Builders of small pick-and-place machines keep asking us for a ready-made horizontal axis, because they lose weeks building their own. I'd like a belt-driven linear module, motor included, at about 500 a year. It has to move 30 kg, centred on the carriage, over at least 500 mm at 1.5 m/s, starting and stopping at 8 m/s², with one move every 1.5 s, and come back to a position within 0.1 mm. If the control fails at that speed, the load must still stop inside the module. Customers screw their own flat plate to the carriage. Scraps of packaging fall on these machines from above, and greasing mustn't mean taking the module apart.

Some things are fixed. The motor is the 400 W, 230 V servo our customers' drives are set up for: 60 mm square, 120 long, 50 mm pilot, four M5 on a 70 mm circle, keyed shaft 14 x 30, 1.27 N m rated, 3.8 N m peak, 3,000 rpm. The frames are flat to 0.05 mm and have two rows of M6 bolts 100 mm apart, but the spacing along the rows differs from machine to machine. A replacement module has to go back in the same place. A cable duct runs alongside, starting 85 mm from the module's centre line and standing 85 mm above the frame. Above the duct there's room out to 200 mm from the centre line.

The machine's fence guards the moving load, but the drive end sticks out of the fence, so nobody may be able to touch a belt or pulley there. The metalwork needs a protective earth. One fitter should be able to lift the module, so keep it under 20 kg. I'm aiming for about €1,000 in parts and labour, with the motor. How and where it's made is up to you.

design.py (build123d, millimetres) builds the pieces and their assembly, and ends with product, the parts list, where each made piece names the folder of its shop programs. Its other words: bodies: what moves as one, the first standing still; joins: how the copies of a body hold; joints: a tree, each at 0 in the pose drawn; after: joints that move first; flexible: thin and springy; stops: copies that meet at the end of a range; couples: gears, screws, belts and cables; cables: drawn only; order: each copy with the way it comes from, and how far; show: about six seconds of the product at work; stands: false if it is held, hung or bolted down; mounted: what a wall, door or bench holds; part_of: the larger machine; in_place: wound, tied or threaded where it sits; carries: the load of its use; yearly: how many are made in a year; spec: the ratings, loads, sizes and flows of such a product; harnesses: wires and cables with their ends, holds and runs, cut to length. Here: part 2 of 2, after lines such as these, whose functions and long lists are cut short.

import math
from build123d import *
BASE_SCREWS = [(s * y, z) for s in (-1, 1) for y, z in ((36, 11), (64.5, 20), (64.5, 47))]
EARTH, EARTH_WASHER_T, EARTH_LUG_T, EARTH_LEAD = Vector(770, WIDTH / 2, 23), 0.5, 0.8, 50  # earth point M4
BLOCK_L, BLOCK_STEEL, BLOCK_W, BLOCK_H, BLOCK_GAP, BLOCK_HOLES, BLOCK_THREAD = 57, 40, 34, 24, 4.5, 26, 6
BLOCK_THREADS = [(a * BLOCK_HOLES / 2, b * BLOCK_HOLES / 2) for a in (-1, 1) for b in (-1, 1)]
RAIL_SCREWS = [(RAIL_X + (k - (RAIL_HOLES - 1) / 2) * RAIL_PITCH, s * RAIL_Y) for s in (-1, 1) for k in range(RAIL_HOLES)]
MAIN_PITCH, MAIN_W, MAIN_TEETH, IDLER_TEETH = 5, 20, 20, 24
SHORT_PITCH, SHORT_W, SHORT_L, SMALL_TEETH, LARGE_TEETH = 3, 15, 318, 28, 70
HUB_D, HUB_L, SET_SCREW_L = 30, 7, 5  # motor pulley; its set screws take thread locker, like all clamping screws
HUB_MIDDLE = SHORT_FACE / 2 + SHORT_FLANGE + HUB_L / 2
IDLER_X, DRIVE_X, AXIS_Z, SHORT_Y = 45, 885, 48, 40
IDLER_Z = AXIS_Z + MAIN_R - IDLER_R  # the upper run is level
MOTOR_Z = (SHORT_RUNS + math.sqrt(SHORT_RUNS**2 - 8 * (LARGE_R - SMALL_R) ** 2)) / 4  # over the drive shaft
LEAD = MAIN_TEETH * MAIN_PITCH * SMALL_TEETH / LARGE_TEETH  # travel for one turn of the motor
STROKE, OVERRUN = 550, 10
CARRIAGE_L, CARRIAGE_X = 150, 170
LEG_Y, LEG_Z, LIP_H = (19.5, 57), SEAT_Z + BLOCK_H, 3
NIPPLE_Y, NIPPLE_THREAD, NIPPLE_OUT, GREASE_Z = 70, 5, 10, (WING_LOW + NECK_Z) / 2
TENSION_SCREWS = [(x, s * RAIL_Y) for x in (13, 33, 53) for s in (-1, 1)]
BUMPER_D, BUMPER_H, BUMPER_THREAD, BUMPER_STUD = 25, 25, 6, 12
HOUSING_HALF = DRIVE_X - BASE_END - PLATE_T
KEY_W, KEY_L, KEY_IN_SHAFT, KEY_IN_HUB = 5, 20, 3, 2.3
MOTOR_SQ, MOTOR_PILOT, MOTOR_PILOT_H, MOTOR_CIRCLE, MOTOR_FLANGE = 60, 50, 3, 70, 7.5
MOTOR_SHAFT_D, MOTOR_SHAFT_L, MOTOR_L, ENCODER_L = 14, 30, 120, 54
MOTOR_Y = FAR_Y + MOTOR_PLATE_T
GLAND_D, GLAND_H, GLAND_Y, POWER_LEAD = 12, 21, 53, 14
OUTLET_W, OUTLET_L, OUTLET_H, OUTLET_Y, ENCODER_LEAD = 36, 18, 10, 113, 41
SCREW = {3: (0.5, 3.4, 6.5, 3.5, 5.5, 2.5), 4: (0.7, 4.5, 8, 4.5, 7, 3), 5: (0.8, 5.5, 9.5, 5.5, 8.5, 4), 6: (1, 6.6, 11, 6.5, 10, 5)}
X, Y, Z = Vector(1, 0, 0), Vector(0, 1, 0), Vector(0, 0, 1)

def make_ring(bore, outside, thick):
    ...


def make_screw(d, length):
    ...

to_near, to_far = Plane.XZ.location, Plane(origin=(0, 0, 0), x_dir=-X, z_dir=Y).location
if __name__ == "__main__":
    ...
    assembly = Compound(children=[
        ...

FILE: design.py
        Pos(EARTH) * to_far * make_ring(4.3, 8, EARTH_WASHER_T),  # Earth washer-1
        Pos(EARTH + (EARTH_WASHER_T + EARTH_LUG_T) * Y) * to_far * make_screw(4, 10),  # Earth screw-1
    ])


def copies(name, count):
    return [f"{name}-{k + 1}" for k in range(count)]


def made(name, material="aluminium 6061-T6", finish="anodised aluminium"):
    return {name: {"folder": name.lower().replace(" ", "_"), "material": material, "finish": finish}}


def thread(d, start, end, male=False):
    return {"male": male, "d": d, "pitch": SCREW[d][0], "from": start, "to": end}


def pulley(name, grams, **more):
    return {"bought": name, "material": "aluminium 6061", "finish": "aluminium", "grams": grams, **more}


def put(names, way, travel):
    return {"put": [names] if isinstance(names, str) else names, "from": way, "travel": travel}


def bearing(name, k):
    return [f"{name} bearing inner-{k}", f"{name} bearing outer-{k}"]


def lead(at, length, **more):
    """A lead of the motor, which goes on to the customer's servo drive."""
    return {"motor": {"on": "Motor-1", "by": "lead", "at": at, "out": Z, **more}, "drive": {"by": "open", "at": at + length * Z, "out": -Z, **more}}


SERVO = "AC servo motor 60 flange, 230 V 400 W, 3000 rpm, 1.27 N m, absolute encoder, with leads"
TRAVEL = [-OVERRUN, STROKE + OVERRUN]
MOTOR_AXIS_Z = AXIS_Z + MOTOR_Z
POWER_AT = Vector(DRIVE_X, MOTOR_Y + GLAND_Y, MOTOR_AXIS_Z + MOTOR_SQ / 2 + GLAND_H)
ENCODER_AT = Vector(DRIVE_X, MOTOR_Y + OUTLET_Y, MOTOR_AXIS_Z + MOTOR_SQ / 2 + OUTLET_H)
LUG_AT = EARTH + EARTH_WASHER_T * Y
LUG_END = LUG_AT + 11 * X + 2 * Y

product = {
    "name": "Belt-driven linear module with folded motor",
    "yearly": 500,
    "pieces": {
        **made("Base", "aluminium 6063-T6"), **made("Cover", "aluminium 6063-T6"), **made("Carriage", "aluminium 6063-T6"), **made("Motor box", "aluminium 6063-T6"),
        **made("End cap"), **made("End plate"), **made("Belt clamp"), **made("Motor plate"),
        **made("Drive housing"), **made("Side plate"), **made("Jack bar"), **made("Foot plate"), **made("Box lid"),
        **made("Stop block", finish="black anodised"), **made("Tension block", finish="black anodised"),
        **made("Drive shaft", "steel C45", "blackened steel"), **made("Idler axle", "steel C45", "blackened steel"),
        "Motor": {"bought": SERVO, "material": "aluminium and steel", "finish": "black paint", "grams": 1250},
        "Motor shaft": {"bought": SERVO, "material": "steel C45", "finish": "steel", "grams": 105},
        "Rail": {"bought": "profile rail 15, low, 15 x 12.5, 750 long", "material": "bearing steel", "finish": "ground steel", "grams": 935},
        "Guide block": {"bought": "profile rail carriage 15, low, square, recirculating balls, 7.8 kN, grease port in the top with O-ring", "material": "bearing steel", "finish": "ground steel", "grams": 150,
                        "threads": [thread(4, (x, y, BLOCK_H), (x, y, BLOCK_H - BLOCK_THREAD)) for x, y in BLOCK_THREADS]},
        "Grease nipple": {"bought": "grease nipple M6, straight", "material": "zinc steel", "finish": "zinc steel", "grams": 3,
                          "threads": [thread(6, (0, 0, 0), (0, 0, -NIPPLE_THREAD), True)]},
        "Main belt": {"bought": "timing belt round-tooth 5 mm, 20 wide, polyurethane with steel cords, cut 1725 long", "material": "rubber PU", "finish": "black rubber", "grams": 140, "flexible": True},
        "Short belt": {"bought": "timing belt round-tooth 3 mm, high-power grade, 15 wide, endless, 318 long, 106 teeth", "material": "rubber", "finish": "black rubber", "grams": 12, "flexible": True},
        "Drive pulley": pulley("timing pulley HTD 5M, 20 teeth, 20 mm belt, bore 15 H7, keyway", 32),
        "Large pulley": pulley("timing pulley HTD 3M, 70 teeth, 15 mm belt, one flange, bore 28", 130),
        "Motor pulley": pulley("timing pulley HTD 3M, 28 teeth, 15 mm belt, one flange, bore 14, keyway", 26, threads=[
            thread(4, (0, MOTOR_SHAFT_D / 2 + KEY_IN_HUB, HUB_MIDDLE), (0, HUB_D / 2, HUB_MIDDLE)), thread(4, (MOTOR_SHAFT_D / 2, 0, HUB_MIDDLE), (HUB_D / 2, 0, HUB_MIDDLE))]),
        "Idler pulley": pulley("toothed idler pulley HTD 5M, 24 teeth, 20 mm belt, two bearing seats 28 N7", 29),
        "Locking assembly": {"bought": "locking assembly 15 x 28, self-centring, 70 N m", "material": "steel", "finish": "steel", "grams": 60},
        "Shaft bearing inner": {"bought": "BEARING 6001"}, "Shaft bearing outer": {"bought": "BEARING 6001"},
        "Far bearing inner": {"bought": "BEARING 6003"}, "Far bearing outer": {"bought": "BEARING 6003"},
        "Idler bearing inner": {"bought": "BEARING 6001"}, "Idler bearing outer": {"bought": "BEARING 6001"},
        "Key": {"bought": "parallel key DIN6885 A 5 x 5 x 20, steel C45", "material": "steel C45", "finish": "bright steel", "grams": 3.7},
        "Shim": {"bought": "shim ring 12 x 16 x 1, steel, for bearing inner rings", "material": "steel strip, cold rolled", "finish": "steel", "grams": 0.7},
        "Spacer": {"bought": "spacer sleeve 12 x 16 x 9, steel, for bearing inner rings", "material": "steel", "finish": "steel", "grams": 6},
        "Bumper": {"bought": "polyurethane stop buffer 25 x 25, 80 Shore A, with steel stud M6 x 12", "material": "rubber PU", "finish": "black rubber", "grams": 24,
                   "threads": [thread(BUMPER_THREAD, (0, 0, 0), (0, 0, -BUMPER_STUD), True)]},
        "Set screw": {"bought": "ISO4026 M4x5"}, "Plug screw": {"bought": "ISO4026 M4x5"}, "Axle lock screw": {"bought": "ISO4026 M4x20"}, "Lift screw": {"bought": "ISO4026 M5x35"},
        "Motor washer": {"bought": "ISO7089 M5"}, "Lock washer": {"bought": "ISO7089 M4"},
        **{f"{name} screw": {"bought": f"ISO4762 {size}", "finish": "blackened steel"} for name, size in {
            "Rail": "M4x16", "Carriage": "M4x25", "Clamp": "M4x16", "Tension block": "M5x55", "Jack": "M5x40", "End plate": "M4x20", "Housing": "M5x25",  # the end plate's in class 12.9
            "Stop block": "M5x30", "Side plate": "M6x16", "Foot": "M4x16", "Box": "M4x16", "Motor": "M5x16", "Lock": "M4x20", "Jack bar": "M4x30"}.items()},
        **{f"{name} screw": {"bought": size, "finish": "zinc steel"} for name, size in {
            "Lid": "ISO10642 M3x10", "Cover": "ISO10642 M3x10", "Cap": "ISO10642 M3x12", "Earth": "ISO4762 M4x10"}.items()},
        "Earth washer": {"bought": "serrated lock washer DIN 6798 A 4.3", "material": "spring steel", "finish": "zinc steel", "grams": 0.1},
    },
    "bodies": {
        "frame": ["Base-1"],
        "rotor": ["Motor shaft-1", "Motor pulley-1", *copies("Set screw", 2)],
        "shaft": ["Drive shaft-1", "Drive pulley-1", "Key-1", "Large pulley-1", "Locking assembly-1", "Shaft bearing inner-1", "Far bearing inner-1"],
        "idler": ["Idler pulley-1", *copies("Idler bearing outer", 2)],
        "carriage": ["Carriage-1", *copies("Guide block", 4), *copies("Grease nipple", 4), *copies("Plug screw", 4), *copies("Belt clamp", 2), *copies("Carriage screw", 16), *copies("Clamp screw", 8)],
    },
    "joins": [*[[part, "Drive shaft-1", "press"] for part in ("Shaft bearing inner-1", "Far bearing inner-1", "Drive pulley-1")],
              *[[ring, "Idler pulley-1", "press"] for ring in copies("Idler bearing outer", 2)],
              *[["Locking assembly-1", part, "clamp"] for part in ("Drive shaft-1", "Large pulley-1")]],
    "joints": [  # idler axle and motor plate slide to tension the belts, and are drawn locked
        {"name": "motor", "type": "hinge", "on": "frame", "moves": "rotor", "at": [DRIVE_X, MOTOR_Y, MOTOR_AXIS_Z], "axis": Y, "range": [360 * t / LEAD for t in TRAVEL]},
        {"name": "shaft", "type": "hinge", "on": "frame", "moves": "shaft", "at": [DRIVE_X, 0, AXIS_Z], "axis": Y},
        {"name": "idler", "type": "hinge", "on": "frame", "moves": "idler", "at": [IDLER_X, 0, IDLER_Z], "axis": Y},
        {"name": "travel", "type": "slide", "on": "frame", "moves": "carriage", "at": [CARRIAGE_X, 0, LEG_Z], "axis": X, "range": TRAVEL},
    ],
    "stops": [{"joint": "travel", "at": TRAVEL[0], "between": ["Carriage-1", "Bumper-1"]}, {"joint": "travel", "at": TRAVEL[1], "between": ["Carriage-1", "Bumper-3"]}],
    "couples": [
        {"follows": "shaft", "drive": "motor", "ratio": SMALL_TEETH / LARGE_TEETH, "between": ["Large pulley-1", "Motor pulley-1"], "belt": "Short belt-1"},
        {"follows": "idler", "drive": "shaft", "between": ["Idler pulley-1", "Drive pulley-1"], "belt": "Main belt-1"},
        *[{"follows": "travel", "drive": "shaft", "ratio": MAIN_TEETH * MAIN_PITCH / 360, "between": [clamp, "Drive pulley-1"], "belt": "Main belt-1"}
          for clamp in copies("Belt clamp", 2)],  # each end of the belt pulls one way
    ],
    "order": [
        {"put": ["Base-1"]},
        put(copies("Rail", 2), Z, 60), put(copies("Rail screw", len(RAIL_SCREWS)), Z, 60),
        *[put(f"Guide block-{k}", -X, 260) for k in (4, 3, 2, 1)],
        {"group": "carriage", "steps": [{"put": ["Carriage-1"]}, put(copies("Belt clamp", 2), -Z, 30), put(copies("Clamp screw", 8), Z, 40),
                                         put(copies("Plug screw", 4)[:2], -Y, 10), put(copies("Plug screw", 4)[2:], Y, 10),
                                         put(copies("Grease nipple", 4)[:2], -X, 10), put(copies("Grease nipple", 4)[2:], X, 10)]},
        put("@carriage", Z, 50), put(copies("Carriage screw", 16), Z, 55),
        {"group": "wheel", "steps": [{"put": ["Idler pulley-1"]}, put(bearing("Idler", 1), -Y, 15), put("Spacer-1", Y, 25), put(bearing("Idler", 2), Y, 15),
                                     put("Idler axle-1", -Y, 60), put("Shim-1", -Y, 25), put("Shim-2", Y, 25)]},
        {"group": "idler", "steps": [{"put": ["Tension block-1"]}, put("@wheel", X, 45), put(copies("Jack screw", 2), -X, 55), put(copies("Axle lock screw", 2), -X, 40),
                                     put(["Bumper-1", "Bumper-2"], X, 20)]},
        put("@idler", Z, 70), put(copies("Tension block screw", len(TENSION_SCREWS)), Z, 80),
        put("End plate-1", X, 20), put(copies("End plate screw", len(BASE_SCREWS)), X, 30),
        {"group": "shaft", "steps": [{"put": ["Drive shaft-1"]}, put("Key-1", Z, 15), put("Drive pulley-1", -Y, 60), put(bearing("Shaft", 1), -Y, 15), put(bearing("Far", 1), Y, 40)]},
        {"group": "drive", "steps": [{"put": ["Drive housing-1"]}, put("@shaft", -Y, 95), put("Side plate-1", -Y, 15), put(copies("Side plate screw", 4), -Y, 30),
                                     put("Large pulley-1", Y, 30), put("Locking assembly-1", Y, 30)]},
        put("@drive", X, 30), {"put": copies("Housing screw", 2), "path": [-30 * X, 70 * Z]},
        put("Stop block-1", Z, 35), {"put": copies("Stop block screw", 2), "path": [-42 * X, 20 * Z]}, {"put": ["Bumper-3", "Bumper-4"], "path": [-30 * X, 45 * Z]},
        {"put": ["Main belt-1"], "in_place": "threaded"}, put("Short belt-1", Y, 30),
        {"group": "motor", "steps": [{"put": ["Motor-1", "Motor shaft-1"]}, put("Motor pulley-1", -Y, 35),
                                     *[put(f"Set screw-{k + 1}", way.rotate(Axis.Y, 180 / SMALL_TEETH), 30) for k, way in enumerate((Z, -X))],
                                     put("Motor plate-1", -Y, 40), {"put": copies("Motor washer", 4)[:2], "path": [5 * Y, 30 * Z]}, {"put": copies("Motor washer", 4)[2:], "path": [5 * Y, -30 * Z]},
                                     {"put": copies("Motor screw", 4)[:2], "path": [20 * Y, 30 * Z]}, {"put": copies("Motor screw", 4)[2:], "path": [20 * Y, -30 * Z]}]},
        put("@motor", Y, 40), put(copies("Lock washer", 2), Y, 10), put(copies("Lock screw", 2), Y, 30),
        {"group": "jack", "steps": [{"put": ["Jack bar-1"]}, put("Lift screw-1", -Z, 40)]}, {"put": ["@jack"], "path": [-10 * Z, 20 * Y]}, put(copies("Jack bar screw", 2), Y, 40),
        {"group": "box", "steps": [{"put": ["Motor box-1"]}, put("Foot plate-1", -Z, 15), put(copies("Box screw", 4), -Z, 30)]},
        {"put": ["@box"], "path": [-25 * Y, 80 * Z]}, put(copies("Foot screw", 4), Z, 95),
        put("Box lid-1", Z, 10), put(copies("Lid screw", 4), Z, 20),
        put("Cover-1", Z, 30), put(copies("Cover screw", 4), Z, 20), put("End cap-1", -X, 10), put(copies("Cap screw", 2), -X, 20),
        put("Earth washer-1", Y, 10), put("Earth screw-1", Y, 20),
    ],
    "show": [{"move": {"motor": 360 * STROKE / LEAD}, "seconds": 2.5}, {"move": {"motor": 180 * STROKE / LEAD}, "seconds": 1.5}, {"move": {"motor": 0}, "seconds": 1.5}],
    "stands": False, "mounted": ["Base-1"], "part_of": "pick-and-place machine",  # which has the servo drive, its fuse and overload trip, and the guards
    "carries": [{"on": ["Carriage-1"], "newtons": 350}],
    "harnesses": [  # the leads run on to the machine's cabinet, and are drawn cut short
        {"name": "Power lead", "after": "@motor", "ends": lead(POWER_AT, POWER_LEAD, pitch=1.4), "runs": [{"via": ["motor", POWER_LEAD, "drive"], "cover": "shrink"}],
         "wires": [[net, f"motor.{k + 1}", f"drive.{k + 1}", f"AWG20 PTFE {colour}", amps]
                   for k, (net, colour, amps) in enumerate((("U", "black", 2.8), ("V", "black", 2.8), ("W", "black", 2.8), ("PE", "green-yellow", 0)))]},
        {"name": "Encoder lead", "after": "@motor", "ends": lead(ENCODER_AT, ENCODER_LEAD), "runs": [["motor", ENCODER_LEAD, "drive"]],
         "cables": [{"kind": "6x0.2 screened cable", "d": 7, "from": "motor", "to": "drive",
                     "cores": [[net, str(k + 1), str(k + 1), colour, 0.1] for k, (net, colour) in enumerate(
                         (("+5V", "red"), ("0V", "black"), ("DATA+", "blue"), ("DATA-", "violet"), ("BAT+", "brown"), ("BAT-", "white")))]}]},
        {"name": "Earth lead", "after": "Earth washer-1", "runs": [["frame", EARTH_LEAD, "bar"]], "wires": [["PE", "frame.1", "bar.1", "2.5 mm2 green-yellow"]],
         "ends": {"frame": {"on": "Earth screw-1", "by": "ring M4", "at": LUG_AT, "out": X, "row": Y}, "bar": {"by": "open", "at": LUG_END + EARTH_LEAD * X, "out": -X}}},
    ],
    "spec": {
        "size": [DRIVE_X + HOUSING_HALF, None, None], "volts": 230, "watts": 400,
        "work": [{"drive": "motor", "by": "motor", "out": "travel", "travel": STROKE, "newtons": 195, "rated": 1270}],  # rated thrust, before belt and seal losses
        "loads": [{"on": "Carriage-1", "newtons": 350, "way": -Z}, {"joint": "shaft", "newton_metres": 9.5}],
        "mates": [["Motor plate-1", "servo 60 input"], ["Base-1", "rail bed 15"], ["Base-1", "slot I6"], ["Base-1", "slot I5"], ["Carriage-1", "square block 15 table"],
                  ["Drive shaft-1", "keyed shaft 15"], ["Drive shaft-1", "shaft seat 6001"], ["Side plate-1", "housing seat 6001"],
                  ["Drive shaft-1", "shaft seat 6003"], ["Drive housing-1", "housing seat 6003"]],
    },
}
